We build wafer-handling front ends for 300 mm chip plants.
We need a load port: the unit on the tool's wall that takes a sealed front-opening pod of 25 wafers and opens it into the tool's clean air.

1. Volume is 600 a year, at a works cost of at most 8,000 US dollars.
2. The builder is a machining and sheet-metal shop. Tooling money for the whole product is 30,000 dollars, and fitters' hours are scarce.
3. Pod seat to SEMI E15.1 and E57, door face to E62, vehicle hand-over to E84. The load plane must be settable from 890 to 910 mm above the floor. At hand-over the pod's axis lies at most 250 mm behind the port's front.
4. The wall offers four M8 threads at x ±200, 1,340 up, and x ±224, 550 up. A ledge 63 up has a cone and a vee at x ±190, 18 behind the wall face.
5. Ports stand 505 mm apart. Nothing may reach more than 100 mm behind the wall face.
6. A full pod weighs 9 kg; a hoist may set it down with 300 N. A docked pod pushes on the shut door with up to 100 N. Each of its two latches needs 1 N m.
7. Open the pod and count its wafers within 12 s.
8. Services are 24 V DC at 6 A and vacuum at -80 kPa. There is no compressed air.
9. If power fails, nothing may fall and a clamped pod must stay clamped.
10. Bare wafers pass behind the port, in air at slight overpressure. Shed as little as possible there. All outer faces are wiped with isopropanol.
11. Operators start loading and unloading at the front and read the port's state there. They must not reach a drive without a tool.
12. Mass is at most 80 kg. Two people roll it in and mount it without a hoist. Off the tool it stands by itself on a 5° ramp.

# The design

**What the brief fixes**

I measure y from the shut door's face, positive into the tool, and z from the floor. The frame's back, at y 8, lies on the wall. Three loads matter:

- **Hard set-down.** 300 N acts at the undocked pod's axis, y -236. That is 228 in front of the frame: 300 × 0.228 = 68 N m.
- **Docked pod.** 100 N pushes the door towards the tool.
- **Lifted weight.** Carriage and door are estimated at 10 kg. With the pod's 1.5 kg door that makes about 113 N.

**Where the door goes, and what drives it there**

The door draws back 45, then sinks 360. Its drive could stand behind the wall or in front of it.

| Choice | Taken | Weighed | Why it loses |
|---|---|---|---|
| Place of the lift | in front of the frame, two rods through slots | behind the frame | the retracted door already reaches 90 of the allowed 100; a guide block alone is 16 high |
| Lift screw | ball screw 12 × 5, motor brake | self-locking Tr8×2 | at 1,820 rpm it just ends at 12 s, with nothing left for ramps and vacuum |
| Latch drive | one motor, one rod | a gearmotor per key | a second drive to pay for and keep in step |
| Frame | one milled plate | folded frame with bolted pads | rails, rim and stage must be shimmed to each other, in scarce hours |
| Foot | tilts 12° | fixed | upright, the centre of mass is about 27 ahead of the rear axle and 700 up (estimate), so it tips back at about 2° |
| Nose and foot cover | vacuum formed | injection moulded | two large steel moulds don't fit the tooling money |

The lift motor gives 0.19 N m × 2 (belt) × 2π / 0.005 m × 0.85 = 406 N, over three times the lifted weight. Its spring brake must hold 113 × 0.005 / (2π × 2) = 0.045 N m.

**One plate as the datum**

The frame plate is 472 wide and 16 thick. It carries the lift rails, the seal rim, the gussets and the wall slots. In aluminium it weighs about 20 kg. The same plate in steel would weigh about 57 kg and take the port past 100 kg, so the mass limit settles the material.

Two gussets and a base plate, each 12 thick, form the stage. The gussets' end screws stand 360 apart, so the set-down moment pulls with 68 / 0.36 = 190 N, shared by both sides.

**Seating and docking the pod**

Three hardened pins carry the pod, and six plungers and a light sensor report it. A motor-driven hook clamps its base. The dock plate rides on two rails with four blocks. The pod's axis lies between the blocks, and the rear pair takes 300 × 40 / 48 = 250 N, or 125 N a block.

A Tr8×2 screw moves the dock 70. Motor, coupling and screw lie in line and end at y -427. The nose ends at -481, inside the limit of -486, so there is no need to fold the drive with a belt. The screw holds itself when power fails.

**Opening two latches with one motor**

The rod runs 20 above the keys and turns them by slotted levers, 45° each way. Mid-turn is the worst place: 2 N m / 0.020 m = 100 N, and the drive is rated at 135 N.

Two 44 mm cups hold the pod's door. The ideal pull is 2 × 1,520 mm² × 0.08 N/mm² = 243 N; lip and leakage will lower it.

The retracting stepper is rated at 130 N, against the pod's 100 N and about 20 N from the gasket (estimate).

**Counting on the way down**

Two fingers on the door's top swing out once the door has sunk 45, and carry a light beam past the wafers. At 120 mm/s and 10 mm pitch it passes 12 wafers a second. Counting therefore needs no separate stroke.

**Keeping the wafer side clean**

The lift, the dock drive and the retracting motor stay on the operator's side. Two rods, the door's cable guide and the vacuum stem cross the frame. The latch and finger drives must ride in the door, so a screwed cover encloses them. A guard surrounds the lowered door.

**Pieces and how they are made**

| Pieces | Material | Process | What it asks of the shape |
|---|---|---|---|
| Frame, stage, carriage, door and foot structure, cable guard | aluminium 6061-T6 | milled, the foot bar sawn; mostly anodised | rounded pocket corners; earth points left bare |
| Deck, dock cover, drive cover | stainless 304 | laser, bend, polish | 1.5 sheet, inside bends of 1.5 |
| Guard, pan, board plate | stainless 304 | laser, bend, passivate | straight bends, inside radius equal to the sheet's thickness |
| Header; door cover | aluminium 5052 | laser, bend, paint or anodise | 1.5 sheet |
| Nose, foot cover | ABS | vacuum formed, trimmed | drafted flanks, open back or underside |
| Locating pins, guide rods | stainless 440C | turned, hardened, ground | grinding stock on the working faces |
| Latch keys | stainless 17-4PH | turned, milled, aged, ground | 5 mm stem under a T head |
| Plungers, deck posts, line guide | acetal | turned | round throughout |
| Cups, gasket | silicone | moulded | simple tools in two halves |

**What we buy**

We buy motors, rails, screws, belts, bearings, sensors, valve, fittings, wheels and the energy chain. Hook and fingers share one gearmotor and one bracket design. Dock and latch use the same type of lead screw.

**Order of assembly**

1. Fit lift rails, screw support and gussets to the frame, then the carriage with its ball screw.
2. Add the rods, stage base, lift motor and belt.
3. Fit dock rails, dock drive and saddle.
4. Lay the lift's lines in the energy chain, fit the board plate and main board, then lay the other looms.
5. Close the stage with deck and nose. Add the dock plate, wired on the bench, then its cover, the pan, the drive cover and the cable guard under it.
6. Build the door aside and screw it to the rods.
7. Add bezel, header, guard, jacks, legs and foot.

**Rolling in and hanging up**

With the foot locked front up, the port leans forward 12° and its weight lies between the axles. At the wall two people push it upright, which sets its jack screws on the ledge. Once it is bolted on, the foot is laid flat and its wheels hang 13 clear.

On a 5° ramp free wheels would let the port roll off with 80 × 9.81 × sin 5° = 68 N. So a set screw in each foot rail presses on the side of its front wheel, 16 from the axle. At 0.5 N m an M6 screw presses with about 0.5 / (0.2 × 0.006) = 417 N. With a friction of 0.2 (estimate) that holds 417 × 0.2 × 16 / 25 = 53 N at the tread, or 107 N for both. The front wheels bear at least 260 N there (estimate), so a grip of 0.26 on the floor is enough. The screws are turned with a key, and one person holds the port meanwhile.

**Check against the brief**

| Need | Verdict |
|---|---|
| 1 Cost | not costed; to be set against the 8,000 dollars before release; shared bought drives, one latch motor and formed trim serve it |
| 2 Tooling, hours | not costed; quotes for the forming tools and moulds must fit 30,000 dollars, and the hours are to be counted; formed trim and the one-piece frame serve them |
| 3 Standards | E57 and E62 positions as specified; hand-over to be tested |
| 3 Load plane 890 to 910 | wall slots and jacks give ±10, and the wheels clear the floor by 3 at the lowest setting; there the jacks' lock nuts have only 2 of thread, so the screws' collars must get 3 thinner, for a full 5, and their hold is to be tested |
| 3 Pod axis | met, 245 of 250 |
| 4 Wall points | met: slots at x ±200, 1,340 up, and x ±224, 550 up; jacks at x ±190, 18 behind the wall face, tips 63 up |
| 5 Width and depth | met: 472 of 505 wide, 95 of 100 behind the wall |
| 6 Set-down at 300 N | to be tested |
| 6 Pod's 100 N | 130 N of drive against about 120 is a thin margin, to be tested; a gasket force over 30 N calls for a stronger stepper; the door's top edge may give 0.6 (estimate) against a gasket squeeze of 0.9, to be tested |
| 6 Latches | met by calculation, 100 of 135 N |
| 7 Time | moves add up to 9.1 s; ramps and vacuum to be tested |
| 8 Services | to be checked with the current of the ball screw's added brake, which is not yet counted; one axis runs at a time, the two fingers together, behind a 5 A fuse |
| 9 Power failure | to be tested; the lift motor's brake must be ordered for at least 0.09 N m, twice the 0.045 worked out, because the weight is an estimate; the hook's 15° ramp holds only from a friction of 0.27, so the gearing's own hold is to be worked out |
| 10 Particles, wiping | to be tested; isopropanol can craze the acrylic lamps and the formed ABS, which must change material if a wiping test shows it |
| 11 Operators | buttons and lamps met, two on the nose and eight in the bezel; the covers are screwed; the 28 × 16 cable notch under the drive cover would pass a finger, so a screwed guard boxes it in and leaves the cable a gap of 8, against the 12 of a test finger; reach to be tested |
| 12 Mass | taken as 66 kg, the mass of a like port; to be weighed |
| 12 Two people, no hoist | to be tested |
| 12 Ramp | to be tested: it should not tip below about 11° (estimate), and the two brake screws hold about 107 N against 68 N |

These are the weak spots, and all stay open:

- The lift brake acts through the belt, so a broken belt is not covered. The ball screw itself must get a spring brake for at least 2 × 113 × 0.005 / (2π) = 0.18 N m, doubled because the weight is an estimate, and a turn sensor that closes it when the belt breaks; room and current for both are to be worked out.
- With power off the cups vent, and the turned keys alone must keep the pod's door. If they fail a test with its 1.5 kg, the valve must be a bistable one that keeps the vacuum on.
- Covers have no interlocks and there is no pinch bar. Current limits bound the dock to 145 N and the lift to 465 N. Either can crush a hand, so the bezel's mouth needs a pinch bar that stops and reverses the dock, and its switch, cable and input on the main board are to be worked out; the lift's drive lies behind covers that only a tool opens.
- The order of moves rests on the controller, not on a mechanical lock. A slip can drive the door into the frame, so the main board needs a circuit that blocks the lift until the retract sensor reads, and the retracting motor until the upper lift sensor reads.

Next:

1. Work out the ball screw's brake with its sensor, the pinch bar and the blocking circuit, and draw them and the jack screws' thinner collars into the model that follows, which doesn't have them yet.
2. Try them on a first port.
3. Release the model only then, with the other open points closed: all of them hold it up.

design.py (build123d, millimetres) builds the pieces and their assembly, and ends with product, the parts list, where each made piece names the folder of its shop programs. Its other words: bodies: what moves as one, the first standing still; joins: how the copies of a body hold; joints: a tree, each at 0 in the pose drawn; stops: copies that meet at the end of a range; loops: pins that close a linkage; couples: gears, screws, belts and cables; springs: their two ends; order: each copy with the way it comes from, and how far; show: about six seconds of the product at work; stands: false if it is held, hung or bolted down; mounted: what a wall, door or bench holds; along: threaded on before the wire is fixed; part_of: the larger machine; carries: the load of its use; yearly: how many are made in a year; spec: the ratings, loads, sizes and flows of such a product; drives: what moves each axis; tools: tool points with their payload; unit: two parts of one bought reducer or screw; harnesses: wires and cables with their ends, holds and runs, cut to length. Part 1 of 9:

FILE: design.py
"""Load port for 300 mm front-opening wafer pods."""
import math
from functools import cache
from typing import NamedTuple

from build123d import *


RIGHT, LEFT, BACK, FRONT, UP, DOWN = (1, 0, 0), (-1, 0, 0), (0, 1, 0), (0, -1, 0), (0, 0, 1), (0, 0, -1)
SIDES = (-1, 1)
CUT, KEEP = Mode.SUBTRACT, Mode.INTERSECT
SHEET, FORMED_WALL, WASHER_T = 1.5, 3, 0.8
PRESS, BEARING_PRESS = 0.02, 0.015  # how much smaller the hole is

# Standard faces: SEMI E15.1 load plane, E57 pins, E62 door. The door's face is y = 0.
LOAD_HEIGHT, POD_DOCKED, DOOR_ABOVE = 900, 166, 166.5
LOCATING_PINS, PIN_D, PIN_HIGH, GROOVE_APEX = [(-115, 80), (115, 80), (0, -120)], 12, 13, 14.5
KEY_X, KEY_STEM, KEY_HEAD, KEY_NECK, KEY_PROUD, KEY_CHAMFER = 129, 5, 13.5, 4.5, 8, 0.8
CUPS, CUP_D, REGISTER_D, REGISTER_PROUD = [(-70, 105), (70, -105)], 44, 9, 11

# Travels
DOCK_STROKE, RETRACT_STROKE, LIFT_STROKE, LATCH_STROKE = 70, 45, 360, 40
HOOK_SWING, KEY_TURN, FINGER_SWING, FOOT_TILT, PLUNGER_STROKE, BUTTON_STROKE = 26, 90, 90, 12, 5, 1
HOOK_OPEN = 22  # from upright; the rest of the swing takes up a thin ledge
KEY_GIVE, PIN_GIVE = 3, 5  # keys and registration pins spring back from a pod that they miss
MAP_FROM, MAP_TO = 45, 312  # lift travel over which the beam passes the 25 slots
POD_Y, DOOR_Z = -POD_DOCKED - DOCK_STROKE, LOAD_HEIGHT + DOOR_ABOVE

# Frame and trim
FRAME_W, FRAME_FRONT, FRAME_BACK, FRAME_BOTTOM, FRAME_TOP = 472, -8, 8, 92, 1376
FRAME_T, TOE_W, TOE_HIGH = FRAME_BACK - FRAME_FRONT, 368, 9
DOOR_W, DOOR_H, DOOR_R, DOOR_GAP, DOOR_CHAMFER, RIM_W, LAND_Y = 366, 315, 20, 2, 1, 5.5, 1
WALL_BOLTS, HEIGHT_RANGE = [(s * x, z) for x, z in ((200, 1340), (224, 550)) for s in SIDES], 20  # M8 into the tool's wall (SEMI E63), in slots for load heights of 890 to 910
JACK_X, JACK_Y, JACK_Z, JACK_D, JACK_L, JACK_TIP = 190, 26, (FRAME_BOTTOM, FRAME_BOTTOM + 25), 10, 54, 63  # levelling screws that stand in a cone and a vee of the tool's ledge
JACK_BALL_D, JACK_COLLAR_D, JACK_COLLAR, JACK_FLATS, JACK_RELIEF, JACK_NUT = 12, 16, (8, 14), 13, (7.7, 3), (16, 5)
EYE_X, EYE_D = 100, 8  # for two eye bolts, under the header
HEADER_FRONT, HEADER_BOTTOM = -55, 1295
BEZEL_W, BEZEL_BOTTOM, BEZEL_TOP, BEZEL_R, BEZEL_EDGE_R, BEZEL_FRONT = 462, 864, 1286, 30, 1.5, -26
MOUTH_W, MOUTH_BOTTOM, MOUTH_TOP, MOUTH_R = 400, 893, 1243, 3.5
STRIP_W, STRIP_BOTTOM, STRIP_TOP, STRIP_T, STRIP_CHAMFER = 269, 1246, 1284, 3, 0.8
LAMP_PITCH, LAMP_Z, LEGEND_Z, LAMP_SEAT = 32.2, 1273, 1257, -18.5
LAMPS_X = [(k - 3.5) * LAMP_PITCH for k in range(8)]
LAMP_COLOURS = ("yellow", "green", "orange", "yellow", "green", "green", "white", "white")
BOARD_T, BOARD_HOLE, LAMP_BOARD = 1.6, 3.2, (-125, 125, 1251, 1281)
LINK_SIZE, LINK_DEEP, LINK_Z, LINK_PLATE, LINK_PLATE_T = 50, 20, 262, (-41, 41, 240, 296), 3  # hand-over transceiver (SEMI E84)
LINK_PLUG, LINK_PLUG_D, LINK_WALL = (LINK_SIZE / 2, FRAME_FRONT - LINK_PLATE_T - LINK_DEEP / 2, LINK_Z - 4), 17, 4
CABLE_GUARD, CABLE_GUARD_FLOOR, CABLE_GUARD_WALL, CABLE_GAP = (-129, -84, -33, 284), 298, 3, 8  # its sides, front and underside; the gap is too narrow for a finger
SPARE_HOLE = (104, FRAME_FRONT, 304)
GUARD_W, GUARD_LIP, GUARD_BACK, GUARD_BOTTOM, GUARD_LIP_TOP, GUARD_TOP = 412, 20, 103, 400, 800, 880
SERVICE_X, SERVICE_Z, SERVICE_T, BULKHEAD_D, BULKHEAD_HALF, BULKHEAD_HEX = 94, 358, 3, 12, 14, (17, 4)  # connector plate
POWER_AT, VACUUM_AT = (-SERVICE_X - 18, SERVICE_Z), (SERVICE_X + 18, SERVICE_Z - 8)
SERIAL_AT, SERIAL_SPAN, PARALLEL_AT, PARALLEL_SPAN = (-SERVICE_X + 12, SERVICE_Z - 8), 25, (SERVICE_X, SERVICE_Z + 10), 47
D_SUB_SHELL, D_SUB_CUTOUT = (5.7, 10.7, 2.6), (4.5, 11.4, 3)  # IEC 60807-3: how much narrower than the screws' span, height, corner radius
BEAM_Z, BEAM_HEAD_T, BEAM_SUNK = (878, 1262), 8, 3  # wafer protrusion beam; the pod's door passes its sunk heads by 6

# Stage
DECK_W, DECK_TOP, DECK_FRONT, STAGE_BOTTOM, SEAM = 378, 862, -406, 736, 0.5
BASE_TOP, BASE_BOTTOM, BASE_FRONT = 832, 820, -402
BASE_T, BASE_MIDDLE = BASE_TOP - BASE_BOTTOM, (BASE_TOP + BASE_BOTTOM) / 2
NOSE_W, NOSE_DRAFT = 385, 3  # top and underside are drafted like the flanks
PAD_TOP_Y, PAD_TIP, PAD_TIP_R, PAD_HEEL_Y = -409, (-484, 792.5), 16, -421
CHIN_W, CHIN_DRAFT, CHIN_FRONT, CHIN_KNEE_Z, CHIN_HEEL_Y = 149, 5, -481, 779, -430
FILM_W, FILM_H, FILM_T, FILM_X, FILM_DOWN = 90, 72, 0.5, 134.5, 42
FILM_TAPE = 0.2  # adhesive under the films
BUTTON_X, BUTTONS_DOWN, BUTTON_D = 124, (20, 45), 16
BUTTON_L, BUTTON_THREAD_L, D_SUB_L = 24, 14, 9  # behind the panels
LUGS_X, LUG_W, LUG_FOOT, LUG_TAIL, LUG_BOND = (90, 160), 12, BASE_BOTTOM - 16, -354, (10, 78)  # the bond runs this far down the pad
DECK_POSTS, POST_D, POST_H, POST_STUD_D, POST_STUD_L, POST_RELIEF = [(s * 46, y) for y in (-50, -385) for s in SIDES], 16, DECK_TOP - SHEET - BASE_TOP, 8, 11, (6, 2)
WEDGE_W, WEDGE_TIP, WEDGE_LEAN = 282, (-54, 303), 25
HANGERS, HANGER_SLOT_W, HANGER_RUN = [(-45, 726), (-205, 726)], 5, 10  # unscrewed, the drive cover hangs on these pins
GUSSET_T, GUSSET_BOTTOM = 12, 334
GUSSET_X = WEDGE_W / 2 - SHEET - GUSSET_T / 2
BAY_HALF = GUSSET_X - GUSSET_T / 2
TRAY_Y, TRAY_T, TRAY_BOTTOM, TRAY_TOP = -118, 3, 520, 720  # board plate
MAIN_BOARD_W, MAIN_BOARD_H, MAIN_BOARD_Z, STANDOFF, STANDOFF_D = 200, 130, 630, 10, 4.2
SHIELD_SPACER, SHIELD_T, SHIELD_NOTCH = 30, 2, (144, 18)  # the main board's cover
VALVE_AT, VALVE_W, VACUUM_SWITCH_AT, VACUUM_SWITCH_W = (45, 538), 44, (-13, 538), 32
PNEUMATIC_H, PNEUMATIC_T, PORT_DOWN, PORT_D, PORT_PROUD, SOLENOID_D, SOLENOID_TOP = 22, 16, 6, 9, 5, 14, 28  # valve and switch
TUBE_NOTCH = (-74, -42, 20)  # here the vacuum tube passes behind the board plate
FAN_SIZE, FAN_T, FAN_X, FAN_BACK = 40, 10, 51, 27  # they draw the drives' dust down and out

# Wiring. A plug's place is on its board.
BUS_D, SCREENED_D, LAMP_CABLE_D, LINK_CABLE_D, LEAD_D, FIBRE_D = 4.5, 4.4, 4.5, 5.5, 3, 1.5  # over their jackets
TUBE_D, TUBE_SOCKET, SUPPLY_TUBE_D = 4, 12, 6  # the vacuum tube is pushed this far into its fittings
CLIP_W, CLIP_ARM, CLIP_T, MOUNT_L, MOUNT_W, MOUNT_H, MOUNT_FLOOR = 8, 9, 1.6, 10, 14, 6, 2  # P-clips and cable tie mounts
LUG_T, EARTH_D, EARTH_STUD_L = 0.8, 4, 10  # a ring terminal lies under each earth washer
LARGE_BUSH, SMALL_BUSH, BUSH_WALL = 19, 14, 1.5  # their holes; the large one passes the lamp cable's plug, the small one a sensor's
CHAIN_X, CHAIN_W, CHAIN_H, CHAIN_INSIDE, CHAIN_R, CHAIN_PITCH, CHAIN_LINKS = -115.5, 20, 12, (16, 10), 38, 20, 16  # 10 of it stay straight at each end of the lift
CHAIN_FIXED_Z, CHAIN_MOVING_Z, CHAIN_OVER, CHAIN_END_L, CHAIN_TONGUE = 580, 760, 6.5, 14, 12  # its ends, and its middle over their seats
SLOPE_RUN, STAGE_RUN_Z, BASE_RUN_X, FRAME_RUN_X, LAMP_RUN_X = 23, 751, 112, -202, -165  # rows of holders: inside the drive cover, on gussets and stage base, and the lamp cable's
TRAY_RUN_X, TRAY_RUN_LOW, TRAY_RUN_HIGH, EARTH_X = 114, 556, 708, 106  # round the main board
SENSOR_HOLE_X, LEAD_POCKET_W = 36, 18  # the leads of door sensor and beam receiver lie sunk in the frame's back, and cross it under the deck
DOCK_LOOP_AT, SADDLE_TIES, TIE_HOLE_D, RISER_SLOT = (-179, -220), [(-87, -22), (-87, -10)], 4, (-109, -240, -138)  # the dock's cable rolls in a flat U, and rises through the deck
GUIDE_Z, GUIDE_D, GUIDE_BORE, GUIDE_END, GUIDE_THREAD, STEM_L = -22, 12, 5.5, 2, (10, 1), 40  # under the rods, the door's cable crosses the frame in a guide, and the vacuum in a stem
DOOR_SOCKET_THREAD, DOOR_SOCKET_TAPPED, DOOR_SOCKET_DRILLED, DOOR_SOCKET_IN, DOOR_SOCKET_OUT = (8, 1), 9, 12, 7, 10  # in the guide's end
TUBE_RUN_Z, MOTOR_RUN_Z, LINE_POCKET_TOP, LINE_POCKET_DEEP = -64, -73, GUIDE_Z + 5.5, 26  # on the carriage
DOOR_ENTRY_X, DOOR_ENTRY_Z, BUS_RISER_X, LATCH_RISER_X, RISER_Z = 145, -151, -91, -54, {"below": -22, "above": 40}  # in the door, the risers pass under the latch rod
FIBRE_X, FIBRE_RUN_Z, FIBRE_TIED = 167, 68, 16  # the fibres leave the door's top here, and are tied to a finger this far from its axis
LINK_RUN_Z, LINK_NOTCH_X, LINK_NOTCH_W, LINK_NOTCH_DEEP, FAN_CLIP_X, FAN_PLUG_X, FAN_RUN_BACK = 307, -108, 30, 17, 82, 104, 14  # at the drive cover's underside
ENCODER_SOCKET, BUTTON_TAB_PITCH, D_SUB_PITCH, D_SUB_ROW = (24, 0, -54), 6, 2.77, 1.42  # the first: the mouth, on the dock motor
MAIN_PLUGS = {
    **{name: (-91, y) for name, y in (("power", -40), ("door", -20), ("dock", 0), ("retract motor", 20))},
    **{name: (91, y) for name, y in (("load", 40), ("unload", 30), ("lift down", 20))},
    **{name: (x, -56) for name, x in (("left fan", -80), ("serial", -50), ("vacuum", -20), ("transceiver", 22), ("valve", 45), ("host", 65), ("right fan", 82))},
    **{name: (x, 56) for name, x in (("dock motor", -80), ("lift motor", -62), ("brake", -50), ("dock encoder", -40), ("lamps", -20), ("lift encoder", 14),
                                     ("undocked", 30), ("docked", 40), ("protrusion", 50), ("retracted", 60), ("door shut", 70), ("lift up", 80))}}
DOOR_PLUGS = {"bus": (44.5, -9), "left finger": (45, 9), "right finger": (-45, 9), "latch motor": (33, -25), "unlatched": (20, -25), "latched": (-20, -25),
              "left parked": (33, 25), "mapper": (-22, 25), "right parked": (-33, 25)}
INFO_PLUGS = {"bus": (-40.5, -76), **{name: (x, -39.5) for name, x in (("left seat", -39), ("hook shut", -28), ("hook open", -17), ("presence", -6), ("hook", 22), ("right seat", 38))}}
LAMP_PLUGS, SEAT_PLUG = {"lamps": (-110, -13), "emitter": (-90, -13)}, (5.5, -13.5)

# Once it is bolted on, the foot is laid flat and locked in the second holes. All four wheels then hang 13 clear, so the load plane can be set down to 890.
LEG_X, LEG_T, LEG_TOP, LEG_KNEE, LEG_UNDER, LEG_FRONT, LEG_HEEL, LEG_CHAMFER = 152.5, 25, 232, (-43, 100), 75, -140, -92, 0.4
PIVOT, FOOT_PIVOT_Z, PIVOT_D, TILT_ARM, TILT_PIN_D, LOCK_ARM, LOCK_HOLE = (-116, 49), 36, 10, 17, 6, 16, 8.4
TILT_PIN_Z, LOCK_Y, FLAT_LOCK_Y = FOOT_PIVOT_Z - TILT_ARM, PIVOT[0] - LOCK_ARM, PIVOT[0] + LOCK_ARM
FOOT_W, FOOT_FRONT, FOOT_BACK, FOOT_BOTTOM, FOOT_TOP, FOOT_R = 372, -390, -2, 23, 60, 35
DISH_W, DISH_FROM, DISH_TOP, DISH_FRONT, DISH_LOW = 250, -92, FOOT_TOP - 0.5, FOOT_FRONT + 1, 33
VENT_L, VENT_W, VENT_X, VENT_FIRST, VENT_PITCH, VENT_ROWS, VENT_EDGE_R = 67, 14, 46.5, -169, 27, 8, 2
VENTS = [(s * VENT_X, VENT_FIRST - k * VENT_PITCH) for s in SIDES for k in range(VENT_ROWS)]
LEG_WINDOW, LEG_WINDOW_Y = (LEG_T + 6, LEG_HEEL - LEG_FRONT + 10, 3.5), PIVOT[0] - 2.5
BRAKE_Y, BRAKE_D, BRAKE_L, BRAKE_OUT = -341, 6, 8, 1.2  # set screws that press on the front wheels' sides, drawn released
PIN_WAYS = [(LOCK_Y, 15), (PIVOT[0], PIVOT_D + 1), (FLAT_LOCK_Y, 15), (BRAKE_Y, 8)]  # lock screws, pivot pins and the brakes' key go in through the cover's sides
FOOT_RAIL_W, FOOT_RAIL_Z, FOOT_BAR = 35, (12, 47), (-192, -152, 24, 39)
WHEEL_D, WHEEL_W, WHEELS_Y, AXLE_D, BOSSES_Y = 50, 20, (-53, -353), 8, (-215, -300)

# Dock: about the undocked pod's axis in the load plane
DOCK_W, DOCK_BACK, DOCK_SHOULDER, DOCK_FRONT, DOCK_FRONT_W, DOCK_TOP, DOCK_SKIRT = 260, 106, -44, -190, 108, -3, 31
PLATE_TOP = DOCK_TOP - SHEET
PLATE_BOTTOM = PLATE_TOP - 10
SEAT_PADS, INFO_PADS, PLUNGER_D = [(-116.5, 65), (116.5, 65)], [(-30.5, -110), (-18, -89), (18, -89), (30.5, -110)], 12
PLUNGERS = SEAT_PADS + INFO_PADS
BOARD_SPACER, PLUNGER_FLANGE, SEAT_POST_Y, INFO_POSTS = 13, 1.5, 26, [(s * 40, y) for s in SIDES for y in (-98, -55)]
INFO_BOARD, SEAT_BOARD, STEM_HOLE = (-45, 45, -122, -35), (-10, 10, -SEAT_POST_Y - 5, SEAT_POST_Y + 5), 3.4
PAD_BOARD_TOP = PLATE_BOTTOM - BOARD_SPACER
SPRING_WIRE, SPRING_D, SPRING_COILS, SPRING_FREE, SPRING_FITTED = 0.5, 7, 7, 14.5, BOARD_SPACER - PLUNGER_FLANGE
PAD_POSTS = [(x, y + s * SEAT_POST_Y) for x, y in SEAT_PADS for s in SIDES] + INFO_POSTS
PRESENCE_AT, SIGHT_HOLE, COVER_STUDS = (-25.5, 18), (0, -34), [(-71, -74), (71, -74)]
PIN_SPIGOT_D, PIN_SPIGOT_L, PIN_ROOT_R, PRESENCE_THREAD, PRESENCE_L = 8, 4, 0.6, (12, 1), 24
HOOK_W, HOOK_Y, HOOK_Z, HOOK_MOTOR_X, HOOK_SLOT = 13, 55, -25, 32.5, (-7.5, 7.5, 51, 76)
HOOK_BLOCK_HALF, VANE_X, VANE_REACH = 14, -21, 22
HOOK_SHOULDER = HOOK_MOTOR_X - HOOK_BLOCK_HALF - 0.3
DOCK_RAIL_X, DOCK_RAIL_Y, DOCK_BLOCKS_Y = 75, -217, (-40, 8)
SADDLE_FRONT, SADDLE_BACK, SADDLE_BOTTOM, SADDLE_TOP, RUNNER_T = -58, 26, -55, -45, 12
RUNNER_DOWEL_Y, RUNNER_DOWEL_L = (SADDLE_FRONT + SADDLE_BACK) / 2, 45  # through each runner, from the saddle into the dock plate
DOCK_SCREW_Z, DOCK_THRUST_Y, DOCK_MOTOR_Y, DOCK_STOP_X, DOCK_STOP_D = 830, -305, -365, 47, 8
HOUSING_HALF, HOUSING_EAR, HOUSING_EAR_TOP, MOTOR_WALL, NUT_BRACKET_T = 27, 41, BASE_TOP + 8, 8, 14

# Lift: about the middle between the guide rods
ROD_Z, ROD_X, ROD_D, ROD_COLLAR_D, ROD_SLOT_W = 793, 85, 16, 19, 22
LIFT_RAIL_X, LIFT_RAIL_Z, LIFT_BLOCKS_Z = 45, 580, (-1, -65)
CARRIAGE_W, CARRIAGE_BACK, CARRIAGE_FRONT, CARRIAGE_BOTTOM, CARRIAGE_SHOULDER, CARRIAGE_TOP = 132, -24, -34, -88, -54, 22
CARRIAGE_T = CARRIAGE_BACK - CARRIAGE_FRONT
BLOCK_W, BLOCK_FRONT, BLOCK_BOTTOM, BUSH_D, BUSH_L, BUSH_BACK = 206, -88, -38, 28, 70, -16
ACTUATOR_X, ACTUATOR_Y, ACTUATOR_POCKET, YOKE_T, BALL_NUT_BORE, RETRACT_SENSOR_THREAD, RETRACT_SENSOR_L = 40, -82, 45, 10, 24.1, (8, 1), 30
YOKE_BACK, RETRACT_SENSOR_Y = BLOCK_FRONT - RETRACT_STROKE, BLOCK_FRONT + 0.5
STOP_CAP_D, STOP_CAP_GRIP, STOP_CAP_RELIEF, STOP_CAP_HOLE, ROD_COLLAR_Y = 31, 6, (24, 0.5), 16.5, BUSH_BACK + 3
BALL_SCREW_Y, BALL_LEAD, BALL_FLANGE_T, LIFT_MOTOR_Y, LIFT_BELT_Z = -50, 5, 10, -180, 846
LOCK_NUT_Z, BALL_SCREW_TOP, SPINDLE_THREAD_L = LIFT_BELT_Z + 6, LIFT_BELT_Z + 12.5, YOKE_T + 6.5
BUMPER_H, BUMPER_X, SUPPORT_T, BEARING_CAP_T, BELT_TAKE_UP = 5, 16, 14, 3, 5
SUPPORT_TOP = ROD_Z + CARRIAGE_BOTTOM - LIFT_STROKE - BUMPER_H

# Door: about the middle of its face
DOOR_STEP, DOOR_T, DOOR_LAP, DOOR_SKIN, GASKET_SQUEEZE, CUP_SEAT, CUP_PROUD = 11, 14, 12, 5, 0.9, 6, 2
DOOR_POCKETS = [(-172, -100, 45, 120), (100, 172, 45, 120), (-34, 34, 76, 135), (40, 90, 40, 82), (-36, 40, -88, -25), (95, 150, -75, -22)]
GASKET_SECTION = [(2, DOOR_STEP), (7, DOOR_STEP), (11.8, FRAME_BACK + 1.8), (11.2, FRAME_BACK - GASKET_SQUEEZE), (10.7, FRAME_BACK - GASKET_SQUEEZE), (9.2, FRAME_BACK + 0.6),
                  (7.2, DOOR_STEP - 1.4), (5.8, DOOR_STEP - 2.6), (2, DOOR_STEP - 2.6)]  # outward from the door's edge, and y
KEY_COLLAR_D, KEY_COLLAR_T, KEY_END, KEY_PIN_D, SLEEVE_D, SLEEVE_END, KEY_BUSH_D = 16.6, 1.9, 23, 3, 12, 40, 16
DOOR_SPRING_WIRE, DOOR_SPRING_D, DOOR_SPRING_COILS, DOOR_SPRING_FREE, DOOR_SPRING_FITTED, SPRING_POCKET_D = 0.7, 6, 8, 18.5, 14, 6.3
CUP_THREAD, HOLDER_FLANGE_D, HOLDER_FLANGE_Y, HOLDER_FLANGE_T, HOLDER_TAIL_D, HOLDER_TAIL_Y, HOLDER_END = (16, 1), 24, CUP_SEAT - 1.3, 2, 14.6, 20, 29
HOLDER_FACE, HOLDER_SHOULDER_D, HOLDER_PILOT_D, HOLDER_NUT = HOLDER_FLANGE_Y - HOLDER_FLANGE_T, 19, 17, (22, 4)
SPANNER_HOLES, SPANNER_HOLE_D, SPANNER_HOLE_DEEP = [(s * 7.5, HOLDER_FACE, 0) for s in SIDES], 2.5, 2
REGISTER_COLLAR_D, REGISTER_COLLAR_Y, REGISTER_END, REGISTER_TAPER, REGISTER_TAPER_L = 10.8, 15, 17, 15, 5
PLUG_THREAD, PLUG_TIP, PLUG_HEAD_D, PLUG_END = (12, 1), REGISTER_END + PIN_GIVE, 16, HOLDER_END + 3
O_RING_BORE, O_RING_CORD, O_RING_GROOVE_D, O_RING_SEAT_D = 10, 1.5, 10.2, 12.5
FITTING_D, FITTING_STUD, FITTING_DEEP, FITTING_FLATS, FITTING_RISE, FITTING_ARM, FITTING_BORE = 5, 4, 6, 8, 8.5, 16, 3
AIR_BORE, REGISTER_BORE, REGISTER_BORE_Y, AIR_HOLE_Y = 2.5, 3, -5.5, 1.3  # no part of the passage is narrower than the tube's bore
AIR_HOLES = [(0, AIR_HOLE_Y - back, -REGISTER_D / 2) for back in (0, PIN_GIVE)]  # one is open to the cup wherever the pin stands
TUBE_SEAT = FITTING_ARM - TUBE_SOCKET
CUP_BORE = HOLDER_SHOULDER_D - 0.4  # stretched over the holder
CUP_SECTION = [(CUP_BORE / 2, CUP_SEAT), (13.5, CUP_SEAT, 2), (CUP_D / 2, 0.8 - CUP_PROUD), (CUP_D / 2, -CUP_PROUD), (CUP_D / 2 - 0.8, -CUP_PROUD),
               (13, CUP_SEAT - 1.5, 2), (CUP_BORE / 2, CUP_SEAT - 1.5)]
ARM_W, ARM_T, ARM_TOP, ROD_SPIGOT = 204, 20, -128, 2
LID_W, LID_BOTTOM, LID_TOP, LID_SPACER = 352, -126, 158, 35
LID_POSTS = [(s * 160, z) for s in SIDES for z in (-105, 135)]
LEVER_Y, LEVER_T, LEVER_W, CROSS_PIN_D, DRIVE_PIN_D, LATCH_STOP_D = 15.1, 8, 20, 2.5, 5, 8
KEY_PIN_Y = LEVER_Y + LEVER_T / 2
THROW = LATCH_STROKE / 2  # the rod runs this far above the keys, so the levers swing 45 degrees each way
BAR_Y, BAR_T, BAR_W, BAR_END, BAR_TAB, DRIVE_PIN_L, LATCH_STOP_L = 27, 6, 18, KEY_X + 11, 29, 18, 28
LATCH_Y, LATCH_SCREW_Z, LATCH_MOTOR_Z, LATCH_THRUST_X, LATCH_MOTOR_X, LATCH_NUT_X = 30, -8, -47.3, 50, 58, 26
LATCH_BELT_X, LATCH_MOTOR_PILOT, LATCH_TAKE_UP = 76, 10.1, 2
DOOR_BOARD_Z, DOOR_BOARD_W, DOOR_BOARD_H = 118, 100, 60
FINGER_X, FINGER_MOTOR_Z, FINGER_REACH, FINGER_SEAT, FINGER_TOP, FINGER_W = 110, 126, 94, 46, 52, 14
FINGER_PIN = (0, -FINGER_W / 2, (FINGER_SEAT + FINGER_TOP) / 2)
HEAD_SIZE, HEAD_L, HEAD_TIP, HEAD_SLIT, FLAG_Z, FLAG_D, FLAG_L, FLAG_REACH = 3, 20, 2, 0.5, 22.5, 3, 24, 16
AMPLIFIER_W, AMPLIFIER_L, AMPLIFIER_T = 30, 60, 10

# Shared by several drives
LEAD, THRUST_WALL, SPACER_L, SPACER_BORE, NUT_HOLES, NUT_BORE, NUT_FLANGE_T = 2, 14, 2, 5.1, (-8, 8), 10.3, 3.5
JOURNAL_D, JOURNAL_L, STUB_D, STUB_END, COUPLING_L = 5, 21, 4, 35, 25  # a lead screw's machined end, from its shoulder
JOURNAL_NUT, BALL_SCREW_NUT = (JOURNAL_D, 0.5, 11, 5), (8, 1, 14, 6.5)  # bearing lock nuts: thread, pitch, width, height
TOP_BEARING_D, TOP_BEARING_T, SMALL_BEARING_D, SMALL_BEARING_T = 22, 7, 16, 5  # bearing 608; F625 and 688
NEMA17_PILOT, NEMA23_PILOT = 22.1, 38.2  # the bores for the motors' pilots
BEARING_FLANGE_D, BEARING_FLANGE_T = 18, 1  # of a bearing F625
BRACKET_T, BRACKET_HALF, GEARMOTOR_SHAFT, GEARMOTOR_GRUB, HUB_D = 9, 10.5, 18, 14, 12
GEARMOTOR_SHAFT_D, GEARMOTOR_PILOT, SPINDLE_D = 4, 7.1, 8  # the last: the bores for keys, hook shaft and finger shafts
RUNNING, RELIEF_W, RELIEF_DEEP = 0.04, 2, 0.8  # how much smaller a shaft is that runs; the groove behind a fine thread
RAIL_PIN_D, RAIL_PIN_L, RAIL_PIN_PROUD = 4, 10, 2.5  # one rail of each pair is laid against pins, and so are its blocks
DOWEL_D, DOWEL_L = 6, 20
SENSOR_SIZE, SENSOR_L, SENSOR_GAP = 12, 28, 1  # each end sensor sees its target through its top
SPACER_STUD, SPACER_TAP = 6, 8
FORK_W, FORK_GAP, FORK_T, FORK_HIGH, FORK_FOOT, FORK_FOOT_T = 13.4, 6, 6, 12, 9.5, 3  # a slotted light barrier; its beam is 9.5 over its foot


def frame_at(origin, z, x=None):
    """A place whose z axis points along z."""
    return Plane(origin, x_dir=x or (BACK if z[0] else RIGHT), z_dir=z).location


def grid(across, along):
    return [(a * across / 2, b * along / 2) for a in SIDES for b in SIDES]


def tan(degrees):
    return math.tan(math.radians(degrees))


def wedge_y(z):
    return WEDGE_TIP[0] - (z - WEDGE_TIP[1]) * tan(WEDGE_LEAN)


class Guide(NamedTuple):
    """A miniature profile rail and its block, by catalogue sizes."""
    rail_w: float
    rail_h: float
    length: float
    pitch: float
    seat: float
    block_w: float
    block_l: float
    high: float
    taps: list
    tap_depth: float

    @property
    def holes(self):
        count = int(self.length // self.pitch) + 1
        return [(0, (k - (count - 1) / 2) * self.pitch, self.seat) for k in range(count)]


class Motor(NamedTuple):
    """A motor by catalogue sizes. Its sections follow the mounting face, each as (width, length, corner chamfer); one without corners is round."""
    sections: list
    pilot: float
    shaft_d: float
    shaft_l: float
    taps: list
    tap_d: float
    tap_depth: float

    @property
    def length(self):
        return sum(length for _, length, *_ in self.sections)


class Belt(NamedTuple):
    """A timing belt, with the teeth and tip diameters of its small and its large pulley."""
    width: float
    thick: float
    groove: float
    teeth: tuple
    pulleys: tuple


LIFT_GUIDE = Guide(15, 10, 470, 40, 5.5, 32, 42, 16, grid(25, 20), 4.5)
DOCK_GUIDE = Guide(12, 8, 170, 25, 3.5, 27, 34.7, 13, grid(20, 15), 3.5)
LATCH_GUIDE = Guide(12, 8, 95, 25, 3.5, 27, 45.4, 13, grid(20, 20), 3.5)  # bears 36 N m; one jammed key puts 26 on it
NEMA17, NEMA23 = grid(31, 31), grid(47.14, 47.14)
GEARMOTOR_TAPS, LATCH_MOTOR_TAPS, BALL_NUT_HOLES = [(-7.5, 0), (7.5, 0)], [(-11, 0), (11, 0)], grid(27.7, 16)
SERVO_57 = Motor([(57, 10, 4), (56, 52, 9), (57, 8, 4), (52, 26), (44, 16)], 38.1, 8, 32, NEMA23, 4, 10)  # flange, stator, end shield, brake, encoder
SERVO_42 = Motor([(42, 8, 4), (41.4, 30, 6), (42, 8, 4), (38, 16)], 22, 5, 24, NEMA17, 3, 5)
STEPPER_42 = Motor([(42, 8, 4), (41.4, 24, 6), (42, 8, 4)], 22, 6.35, ACTUATOR_Y - YOKE_BACK, NEMA17, 3, 5)
GEARED_28 = Motor([(28, 22), (26.5, 2), (28, 40), (25, 4)], 10, 5, 21, LATCH_MOTOR_TAPS, 3, 5)  # gearhead, adapter, motor, end cap
GEARED_20 = Motor([(20, 20), (19, 1.5), (20, 22.5), (18, 8)], 7, GEARMOTOR_SHAFT_D, GEARMOTOR_SHAFT, GEARMOTOR_TAPS, 2.5, 4)
LIFT_BELT, LATCH_BELT = Belt(9, 1.3, 1.9, (20, 40), (18.3, 37.4)), Belt(6, 0.8, 1.2, (16, 40), (9.7, 25))

# Datums of the modules, and the places of what is used more than once
HERE, DOCK, LIFT, DOOR = Pos(), Pos(0, POD_Y, LOAD_HEIGHT), Pos(0, 0, ROD_Z), Pos(0, 0, DOOR_Z)
PAD_TOP_Z = DECK_TOP - (DECK_FRONT - PAD_TOP_Y) * tan(NOSE_DRAFT)
PAD = Plane((0, PAD_TOP_Y, PAD_TOP_Z), RIGHT, (0, PAD_TIP[1] - PAD_TOP_Z, PAD_TOP_Y - PAD_TIP[0]))
DISH = Plane((0, DISH_FROM, DISH_TOP), RIGHT, (0, DISH_LOW - DISH_TOP, DISH_FROM - DISH_FRONT))
BUTTONS = [PAD.location * Pos(BUTTON_X, -down, FILM_TAPE + FILM_T) for down in BUTTONS_DOWN]
LEGS, GUSSETS, LUGS = ([Pos(s * x, 0, 0) for x in row for s in SIDES] for row in ([LEG_X], [GUSSET_X], LUGS_X))
FOOT = Pos(0, *PIVOT) * Rot(-FOOT_TILT, 0, 0) * Pos(0, -PIVOT[0], -FOOT_PIVOT_Z)
FOOT_RAILS, FOOT_LOCKS = [FOOT * leg for leg in LEGS], [FOOT * frame_at((s * (LEG_X + FOOT_RAIL_W / 2), LOCK_Y, FOOT_PIVOT_Z), (s, 0, 0)) for s in SIDES]
WHEELS = [(s * LEG_X, y, WHEEL_D / 2) for s in SIDES for y in WHEELS_Y]
WHEEL_BRAKES = [FOOT * frame_at((s * (LEG_X + FOOT_RAIL_W / 2 + BRAKE_OUT), BRAKE_Y, FOOT_PIVOT_Z), (s, 0, 0)) for s in SIDES]
LAMPS = {colour: [frame_at((x, LAMP_SEAT, LAMP_Z), FRONT) for x, own in zip(LAMPS_X, LAMP_COLOURS) if own == colour] for colour in LAMP_COLOURS}
LIFT_RAILS = [frame_at((s * LIFT_RAIL_X, FRAME_FRONT, LIFT_RAIL_Z), FRONT) for s in SIDES]
DOCK_RAILS = [Pos(s * DOCK_RAIL_X, DOCK_RAIL_Y, BASE_TOP) for s in SIDES]
LIFT_RAIL_PINS = [(LIFT_RAIL_X + (LIFT_GUIDE.rail_w + RAIL_PIN_D) / 2, FRAME_FRONT - RAIL_PIN_PROUD, LIFT_RAIL_Z + k * 200) for k in (-1, 0, 1)]
DOCK_RAIL_PINS = [(DOCK_RAIL_X + (DOCK_GUIDE.rail_w + RAIL_PIN_D) / 2, DOCK_RAIL_Y + s * 62.5, BASE_TOP + RAIL_PIN_PROUD) for s in SIDES]
LIFT_BLOCK_PINS = [(LIFT_RAIL_X - (LIFT_GUIDE.block_w + RAIL_PIN_D) / 2, CARRIAGE_BACK + RAIL_PIN_PROUD, z) for z in LIFT_BLOCKS_Z]
DOCK_BLOCK_PINS = [(DOCK_RAIL_X - (DOCK_GUIDE.block_w + RAIL_PIN_D) / 2, y, SADDLE_BOTTOM - RAIL_PIN_PROUD) for y in DOCK_BLOCKS_Y]
RUNNER_DOWELS, ARM_DOWELS = [(s * DOCK_RAIL_X, RUNNER_DOWEL_Y) for s in SIDES], [(s * 45, DOOR_T, -143) for s in SIDES]
HANGER_PINS = [frame_at((s * (GUSSET_X + GUSSET_T / 2 + RAIL_PIN_PROUD), y, z), (-s, 0, 0)) for s in SIDES for y, z in HANGERS]
LATCH_RAIL = frame_at((0, DOOR_T, THROW), BACK, UP)
DOCK_THRUST, LATCH_THRUST = frame_at((0, DOCK_THRUST_Y, DOCK_SCREW_Z), FRONT), DOOR * frame_at((LATCH_THRUST_X, LATCH_Y, LATCH_SCREW_Z), RIGHT)
COUPLING = DOCK_THRUST * Pos(0, 0, JOURNAL_L + 2)
THRUST_BEARINGS = [end * frame_at((0, 0, z), way) for end in (DOCK_THRUST, LATCH_THRUST) for z, way in ((0, UP), (THRUST_WALL, DOWN))]
DOCK_MOTOR, LIFT_MOTOR = frame_at((0, DOCK_MOTOR_Y, DOCK_SCREW_Z), BACK, LEFT), Pos(0, LIFT_MOTOR_Y, BASE_BOTTOM)
ACTUATOR, LATCH_MOTOR = LIFT * frame_at((ACTUATOR_X, ACTUATOR_Y, 0), FRONT), DOOR * frame_at((LATCH_MOTOR_X, LATCH_Y, LATCH_MOTOR_Z), RIGHT)
HOOK = Pos(0, HOOK_Y, HOOK_Z) * Rot(-HOOK_OPEN, 0, 0)
HOOK_MOTOR = frame_at((HOOK_MOTOR_X, HOOK_Y, HOOK_Z), LEFT)
VANE = Pos(0, HOOK_Y, HOOK_Z) * Rot(-HOOK_SWING / 2, 0, 0)
HOOK_SENSORS = [frame_at((VANE_X - SHEET / 2, HOOK_Y + s * VANE_REACH, PLATE_BOTTOM), DOWN, (s, 0, 0)) for s in SIDES]
FINGER_SENSORS = [frame_at((s * (FINGER_X + FLAG_REACH), DOOR_T, FINGER_MOTOR_Z + FLAG_Z), BACK, (0, 0, s)) for s in SIDES]
FINGER_MOTORS = [Pos(s * FINGER_X, DOOR_T + BRACKET_HALF, FINGER_MOTOR_Z) for s in SIDES]
FINGERS = [DOOR * motor * Rot(0, 0, turn) for motor, turn in zip(FINGER_MOTORS, (0, 180))]
HEADS = [finger * Pos(FINGER_REACH, 0, FINGER_TOP - HEAD_SIZE / 2) * Rot(turn, 0, 0) for finger, turn in zip(FINGERS, (0, 180))]  # swung out, they face each other
GEARMOTORS = [DOCK * HOOK_MOTOR, *(DOOR * motor for motor in FINGER_MOTORS)]
KEYS = [DOOR * Pos(s * KEY_X, 0, 0) for s in SIDES]
HOLDERS = [DOOR * Pos(x, 0, z) for x, z in CUPS]
DOOR_SPRINGS = [place * frame_at((0, seat, 0), FRONT) for places, seat in ((KEYS, KEY_END + DOOR_SPRING_FITTED), (HOLDERS, PLUG_TIP)) for place in places]
FITTINGS = [holder * frame_at((0, PLUG_END, 0), BACK, way) for holder, way in zip(HOLDERS, (DOWN, LEFT))]
CARRIAGE_ELBOW, AIR_STEM = LIFT * frame_at((ROD_X, CARRIAGE_FRONT, GUIDE_Z), FRONT, DOWN), LIFT * frame_at((ROD_X, CARRIAGE_BACK, GUIDE_Z), BACK)
STEM_ELBOW = AIR_STEM * Pos(0, 0, STEM_L)
DOOR_BOARD = frame_at((0, DOOR_T + BOARD_SPACER, DOOR_BOARD_Z), BACK, LEFT)
DOOR_BOARD_HOLES = grid(DOOR_BOARD_W - 10, DOOR_BOARD_H - 10)
LEVER_SET = Rot(0, KEY_TURN / 2, 0)
LIFT_WHEELS = [Pos(0, y, LIFT_BELT_Z) for y in (LIFT_MOTOR_Y, BALL_SCREW_Y)]
LATCH_WHEELS = [DOOR * frame_at((LATCH_BELT_X, LATCH_Y, z), *ways) for z, *ways in ((LATCH_MOTOR_Z, RIGHT, BACK), (LATCH_SCREW_Z, LEFT, FRONT))]
LIFT_SENSORS_AT = [(-29, ROD_Z + 8), (-29, ROD_Z + CARRIAGE_SHOULDER - LIFT_STROKE + 14)]
LIFT_SENSORS = [frame_at((BAY_HALF, y, z), LEFT) for y, z in LIFT_SENSORS_AT]
DOCK_SENSORS = [Pos(DOCK_STOP_X, y, BASE_TOP) for y in (-288, -134)]
SHUT_SENSOR = frame_at((75, DOOR_T - SENSOR_GAP - SENSOR_SIZE, 850), BACK, UP)  # sunk in the frame, it faces the door arm
LATCH_SENSORS = [frame_at((s * THROW, DOOR_T, THROW + BAR_TAB - SENSOR_SIZE + SENSOR_L / 2), BACK) for s in SIDES]
AMPLIFIER = frame_at((72, DOOR_T, DOOR_BOARD_Z), BACK)
SEAT_BOARDS = [Pos(x, y, PAD_BOARD_TOP - BOARD_T) * Rot(0, 0, turn) for (x, y), turn in zip(SEAT_PADS, (0, 180))]  # their plugs face each other
BEAM_HEADS = [frame_at((0, FRAME_BACK - BEAM_SUNK, z), BACK, x) for z, x in zip(BEAM_Z, (LEFT, RIGHT))]
SHIELD_POSTS, MAIN_BOARD_MIDDLES = grid(MAIN_BOARD_W - 12, MAIN_BOARD_H - 12), [(0, s * (MAIN_BOARD_H / 2 - 6)) for s in SIDES]
MAIN_BOARD_HOLES = SHIELD_POSTS + MAIN_BOARD_MIDDLES
MAIN_BOARD = frame_at((0, TRAY_Y - STANDOFF, MAIN_BOARD_Z), FRONT)
SHIELD = MAIN_BOARD * Pos(0, 0, BOARD_T + SHIELD_SPACER)
PNEUMATICS = [frame_at((x, TRAY_Y - TRAY_T, z), FRONT) for x, z in (VALVE_AT, VACUUM_SWITCH_AT)]
POWER, VACUUM, SERIAL, PARALLEL = (frame_at((x, FRAME_BACK + SERVICE_T, z), BACK) for x, z in (POWER_AT, VACUUM_AT, SERIAL_AT, PARALLEL_AT))
JACKS = [Pos(s * JACK_X, 0, 0) for s in SIDES]
SLOPE, TRAY_FRONT = (0, -tan(WEDGE_LEAN), 1), TRAY_Y - TRAY_T
SOLE = frame_at((0, *WEDGE_TIP), SLOPE) * Pos(0, 0, SHEET)
FANS, FAN_CLIPS = [SOLE * Pos(s * FAN_X, FAN_BACK) for s in SIDES], [SOLE * Pos(s * FAN_CLIP_X, FAN_RUN_BACK) * Rot(0, 0, 90) for s in SIDES]
SOLE_L = (FRAME_FRONT - SEAM - WEDGE_TIP[0]) / math.cos(math.radians(WEDGE_LEAN))
LINK_NOTCH = SOLE * Pos(LINK_NOTCH_X, SOLE_L)
EAR_FRONT = TRAY_Y + 2 * (CHAIN_OVER + CHAIN_R)
FIXED_CHAIN_END, MOVING_CHAIN_END = frame_at((CHAIN_X, TRAY_Y, CHAIN_FIXED_Z), BACK, LEFT), frame_at((CHAIN_X, EAR_FRONT, CHAIN_MOVING_Z - ROD_Z), FRONT)
DOOR_SOCKET = LIFT * frame_at((-ROD_X, GUIDE_END, GUIDE_Z), BACK)
FRAME_EARTHS = [frame_at((s * EARTH_X, FRAME_FRONT, SERVICE_Z + 45), FRONT, DOWN) for s in SIDES]
EARTH_STUDS = [frame_at((s * EARTH_X, TRAY_FRONT, z), FRONT, out) for s, z, out in ((1, 595, DOWN), (-1, 584, UP), (-1, 652, DOWN), (-1, 678, DOWN))]  # frame, door, stepper's screen, dock
DOCK_EARTH, DOOR_EARTH = frame_at((-70, -104, PLATE_BOTTOM), DOWN, (-1, 1, 0)), frame_at((-60, DOOR_T, 147), BACK, LEFT)
LAMP_HOLE, EMITTER_HOLE = ((x, FRAME_BACK, LAMP_Z + z) for x, z in LAMP_PLUGS.values())
FRAME_BUSHES, EMITTER_BUSH = [frame_at(point, BACK) for point in (LAMP_HOLE, (LAMP_RUN_X, FRAME_BACK, 805))], frame_at(EMITTER_HOLE, BACK)
SENSOR_BUSH = frame_at((SENSOR_HOLE_X, FRAME_FRONT, SHUT_SENSOR.position.Z), FRONT)
GUSSET_BUSH, BASE_BUSHES = frame_at((-BAY_HALF, -185, 785), RIGHT), [Pos(x, -185, BASE_TOP) for x in (-172, BASE_RUN_X)]

# Fastenings. The set screws on shafts, and the screws in what turns or travels, go in with thread locker, which is not listed as a join
CAP, BUTTON, GRUB = "ISO4762", "ISO7380", "ISO4026"
PITCH = {2.5: 0.45, 3: 0.5, 4: 0.7, 5: 0.8, 6: 1, 8: 1.25, 10: 1.5}
CLEARANCE = {2.5: 2.9, 3: 3.4, 4: 4.5, 5: 5.5, 6: 6.6, 8: 9}
COUNTERBORE = {2.5: 5, 3: 6, 4: 8, 5: 10, 6: 11, 8: 15}
CAP_HEAD, CAP_KEY = {2.5: 4.5, 3: 5.5, 4: 7, 5: 8.5, 6: 10, 8: 13}, {2.5: 2, 3: 2.5, 4: 3, 5: 4, 6: 5, 8: 6}


class Screws(NamedTuple):
    """A set of like screws: the way they point, where their heads bear, and the places at which the set stands."""
    name: str
    kind: str
    d: float
    length: float
    way: tuple
    seats: list
    places: list = (HERE,)

    @property
    def copies(self):
        return [f"{self.name}-{k + 1}" for k in range(len(self.seats) * len(self.places))]


class Holders(NamedTuple):
    """Like holders at named places, each on one screw: tie mounts, whose bundle runs along x, or P-clips for a line d across, whose arm does."""
    name: str
    places: dict
    d: float = 0
    screw_l: float = 6

    @property
    def screws(self):
        return Screws(f"{self.name} screw", BUTTON, 3, self.screw_l, DOWN, [(CLIP_ARM, 0, CLIP_T) if self.d else (0, 0, MOUNT_FLOOR)], list(self.places.values()))

    @property
    def copies(self):
        return [f"{self.name}-{k + 1}" for k in range(len(self.places))]


# What holds the wiring
GUSSET_MOUNTS = [Holders(f"{side} gusset mount", {name: frame_at((s * BAY_HALF, y, z), (-s, 0, 0), along) for name, y, z, along in (
    ("foot", -38, GUSSET_BOTTOM + 8, BACK), *[(name, wedge_y(z) + SLOPE_RUN, z, SLOPE) for name, z in (("low", 392), ("high", 440))],
    ("stage", -160, 745, (0, -3, 4)), ("middle", -235, STAGE_RUN_Z, BACK), *own)})
    for s, side, own in zip(SIDES, ("Left", "Right"), ([("tail", -92, 478, (0, 2, 1)), ("feed", -200, 722, (0, -1, 1))], [("front", -325, STAGE_RUN_Z, BACK)]))]
GUSSET_CLIPS = Holders("Gusset clip", {name: frame_at((BAY_HALF, y, z), LEFT, UP) for name, y, z in (("lower clip", -55, 425), ("upper clip", -60, 760), ("last clip", -105, 760))}, LEAD_D)

TRAY_MOUNTS = Holders("Board mount", {name: frame_at((x, TRAY_FRONT, z), FRONT, along) for name, x, z, along in (
    ("entry", -87, 528, UP), ("bottom 1", -50, TRAY_RUN_LOW, RIGHT), ("bottom 2", -10, TRAY_RUN_LOW, RIGHT),
    *[(f"{side} {k}", s * TRAY_RUN_X, z, UP) for s, side in zip(SIDES, ("left", "right")) for k, z in enumerate((550, 615, 695), 1)],
    *[(f"top {k}", x, TRAY_RUN_HIGH, RIGHT) for k, x in enumerate((-72, 10, 95), 1)])}, screw_l=MOUNT_FLOOR + TRAY_T)
BASE_MOUNTS = Holders("Stage mount", {name: frame_at((x, y, BASE_TOP), UP, along) for name, x, y, along in (
    ("rear", BASE_RUN_X, -62, BACK), ("rail end", 80, -95, RIGHT), ("behind hole", BASE_RUN_X, -145, BACK), ("rail start", 80, -328, RIGHT), ("before hole", BASE_RUN_X, -230, BACK))})
UNDER_MOUNTS = Holders("Hanging mount", {name: frame_at((x, y, BASE_BOTTOM), DOWN, BACK) for name, x, y in (
    ("under 1", LAMP_RUN_X, -135), ("under 2", LAMP_RUN_X, -50), ("under 3", -72, -320), ("under 4", -72, -382), ("motor 1", -55, -255), ("motor 2", -55, -335))})
LOOP_CLIP = Holders("Loop clip", {"loop": Pos(*DOCK_LOOP_AT, BASE_TOP)}, BUS_D)
FRAME_CLIPS = Holders("Frame clip", {f"back {k}": frame_at((x, FRAME_BACK, z), BACK, arm) for k, (x, z, arm) in enumerate((
    (FRAME_RUN_X + 3, 865, RIGHT), *[(FRAME_RUN_X, 935 + k * 95, LEFT) for k in range(4)], (-155, 1272, UP)), 1)}, LAMP_CABLE_D)
EMITTER_CLIP = Holders("Emitter clip", {"clip": frame_at((-45, FRAME_BACK, BEAM_Z[1]), BACK, UP)}, LEAD_D)
LINK_CLIP = Holders("Transceiver clip", {"clip": frame_at((-78, FRAME_FRONT, LINK_RUN_Z), FRONT, UP)}, LINK_CABLE_D)
DOCK_MOUNTS = Holders("Dock mount", {name: frame_at((x, y, PLATE_BOTTOM), DOWN, along) for name, x, y, along in (
    ("feed tie", -112, -52, BACK), ("left seat tie", -72, 45, RIGHT), ("fork tie", -42, 52, BACK), ("left tie", -42, -2, BACK), ("motor tie", 76, 36, RIGHT), ("right tie", 42, -2, BACK))})
CARRIAGE_MOUNT = Holders("Carriage mount", {"carriage": frame_at((-58, CARRIAGE_FRONT, -65), FRONT)})
CARRIAGE_TUBE_CLIPS, CARRIAGE_CABLE_CLIPS = (
    Holders(f"Carriage {name} clip", {f"{name} {k}": frame_at((s * 20, CARRIAGE_FRONT, z), FRONT, arm) for k, s in enumerate(SIDES, 1)}, d)
    for name, z, arm, d in (("tube", TUBE_RUN_Z, UP, TUBE_D), ("cable", MOTOR_RUN_Z, DOWN, BUS_D)))
DOOR_MOUNTS = Holders("Door mount", {name: frame_at((x, DOOR_T, z), BACK, UP) for name, x, z in (("cup", BUS_RISER_X, 85), ("left", -143, 129), ("right", 143, 129))})
DOOR_CABLE_CLIPS, DOOR_TUBE_CLIPS, LATCH_CLIPS, FIBRE_CLIPS = (Holders(f"{name} clip", {key: frame_at((x, DOOR_T, z), BACK, arm) for key, x, z, arm in places}, d) for name, d, places in (
    ("Door cable", BUS_D, [("entry", -DOOR_ENTRY_X, DOOR_ENTRY_Z, RIGHT), ("inside", -DOOR_ENTRY_X, -105, RIGHT), *[(key, BUS_RISER_X, z, LEFT) for key, z in RISER_Z.items()]]),
    ("Door tube", TUBE_D, [("entry", DOOR_ENTRY_X, DOOR_ENTRY_Z, LEFT), ("across", -20, CUPS[1][1], DOWN), *[(key, CUPS[0][0], z, LEFT) for key, z in RISER_Z.items()]]),
    ("Latch", LEAD_D, [(key, LATCH_RISER_X, z, RIGHT) for key, z in RISER_Z.items()]),
    ("Fibre", FIBRE_D, [("left", -FIBRE_X, 146, RIGHT), ("right", FIBRE_X, 146, LEFT), ("across 1", -80, FIBRE_RUN_Z, DOWN), ("across 2", -5, FIBRE_RUN_Z, DOWN)])))
FRAME_HOLDERS, BASE_HOLDERS = [FRAME_CLIPS, EMITTER_CLIP, LINK_CLIP], [BASE_MOUNTS, UNDER_MOUNTS, LOOP_CLIP]
CARRIAGE_HOLDERS, DOOR_HOLDERS = [CARRIAGE_MOUNT, CARRIAGE_TUBE_CLIPS, CARRIAGE_CABLE_CLIPS], [DOOR_MOUNTS, DOOR_CABLE_CLIPS, DOOR_TUBE_CLIPS, LATCH_CLIPS, FIBRE_CLIPS]
HOLDER_SETS = [*FRAME_HOLDERS, *GUSSET_MOUNTS, GUSSET_CLIPS, TRAY_MOUNTS, *BASE_HOLDERS, DOCK_MOUNTS, *CARRIAGE_HOLDERS, *DOOR_HOLDERS]

SUNK_M6 = FRAME_BACK - 6.5
HEADER_SCREWS = Screws("Header screw", BUTTON, 4, 10, DOWN, [(x, 0, FRAME_TOP + SHEET) for x in (-170, 0, 170)])
BEZEL_SCREWS = Screws("Bezel screw", CAP, 4, 20, FRONT, [(s * 215, FRAME_BACK - 5, z) for s in SIDES for z in (900, 1075, 1250)])
LAMP_BOARD_SCREWS = Screws("Lamp board screw", CAP, 3, 8, FRONT, [(k * 2 * LAMP_PITCH, LAMP_SEAT + BOARD_T, LEGEND_Z) for k in (-1, 0, 1)])
LINK_PLATE_SCREWS = Screws("Transceiver plate screw", CAP, 4, 12, BACK, [(s * 35.5, FRAME_FRONT - LINK_PLATE_T - WASHER_T, 268) for s in SIDES])
CABLE_GUARD_SCREWS = Screws("Cable guard screw", CAP, 4, 20, BACK, [(x, FRAME_FRONT - 12, 291) for x in (-114, -99)])
LINK_SCREWS = Screws("Transceiver screw", CAP, 3, 25, BACK, [(s * 21, FRAME_FRONT - LINK_PLATE_T - LINK_DEEP + 3, LINK_Z + 21) for s in SIDES])
GUARD_SCREWS = Screws("Guard screw", BUTTON, 4, 10, FRONT, [(s * (GUARD_W / 2 - 12), FRAME_BACK + SHEET, z) for s in SIDES for z in (425, 600, 775)])
SERVICE_SCREWS = Screws("Connector plate screw", BUTTON, 4, 10, FRONT, [(x, FRAME_BACK + SERVICE_T, SERVICE_Z) for x in (-146, -20, 20, 146)])
SCREW_LOCKS = Screws("Screw lock", "D-sub", 3, SERVICE_T + 1, FRONT, [(x + s * span / 2, FRAME_BACK + SERVICE_T + 1, z) for (x, z), span in ((SERIAL_AT, SERIAL_SPAN), (PARALLEL_AT, PARALLEL_SPAN)) for s in SIDES])
BEAM_SCREWS = Screws("Protrusion sensor screw", CAP, 3, 10, DOWN, [(s * 10, 0, BEAM_HEAD_T - 3.5) for s in SIDES], BEAM_HEADS)
LEG_SCREWS = Screws("Leg screw", CAP, 6, 30, BACK, [(0, -26, 121)], LEGS)
LEG_TOP_SCREWS = Screws("Leg top screw", CAP, 6, 20, FRONT, [(0, SUNK_M6, 180)], LEGS)
FOOT_BAR_SCREWS = [Screws(f"{side} foot bar screw", CAP, 6, 45, (-s, 0, 0), [(s * (LEG_X + FOOT_RAIL_W / 2), y, sum(FOOT_BAR[2:]) / 2) for y in (-161, -183)], [FOOT])
                   for s, side in zip(SIDES, ("Left", "Right"))]
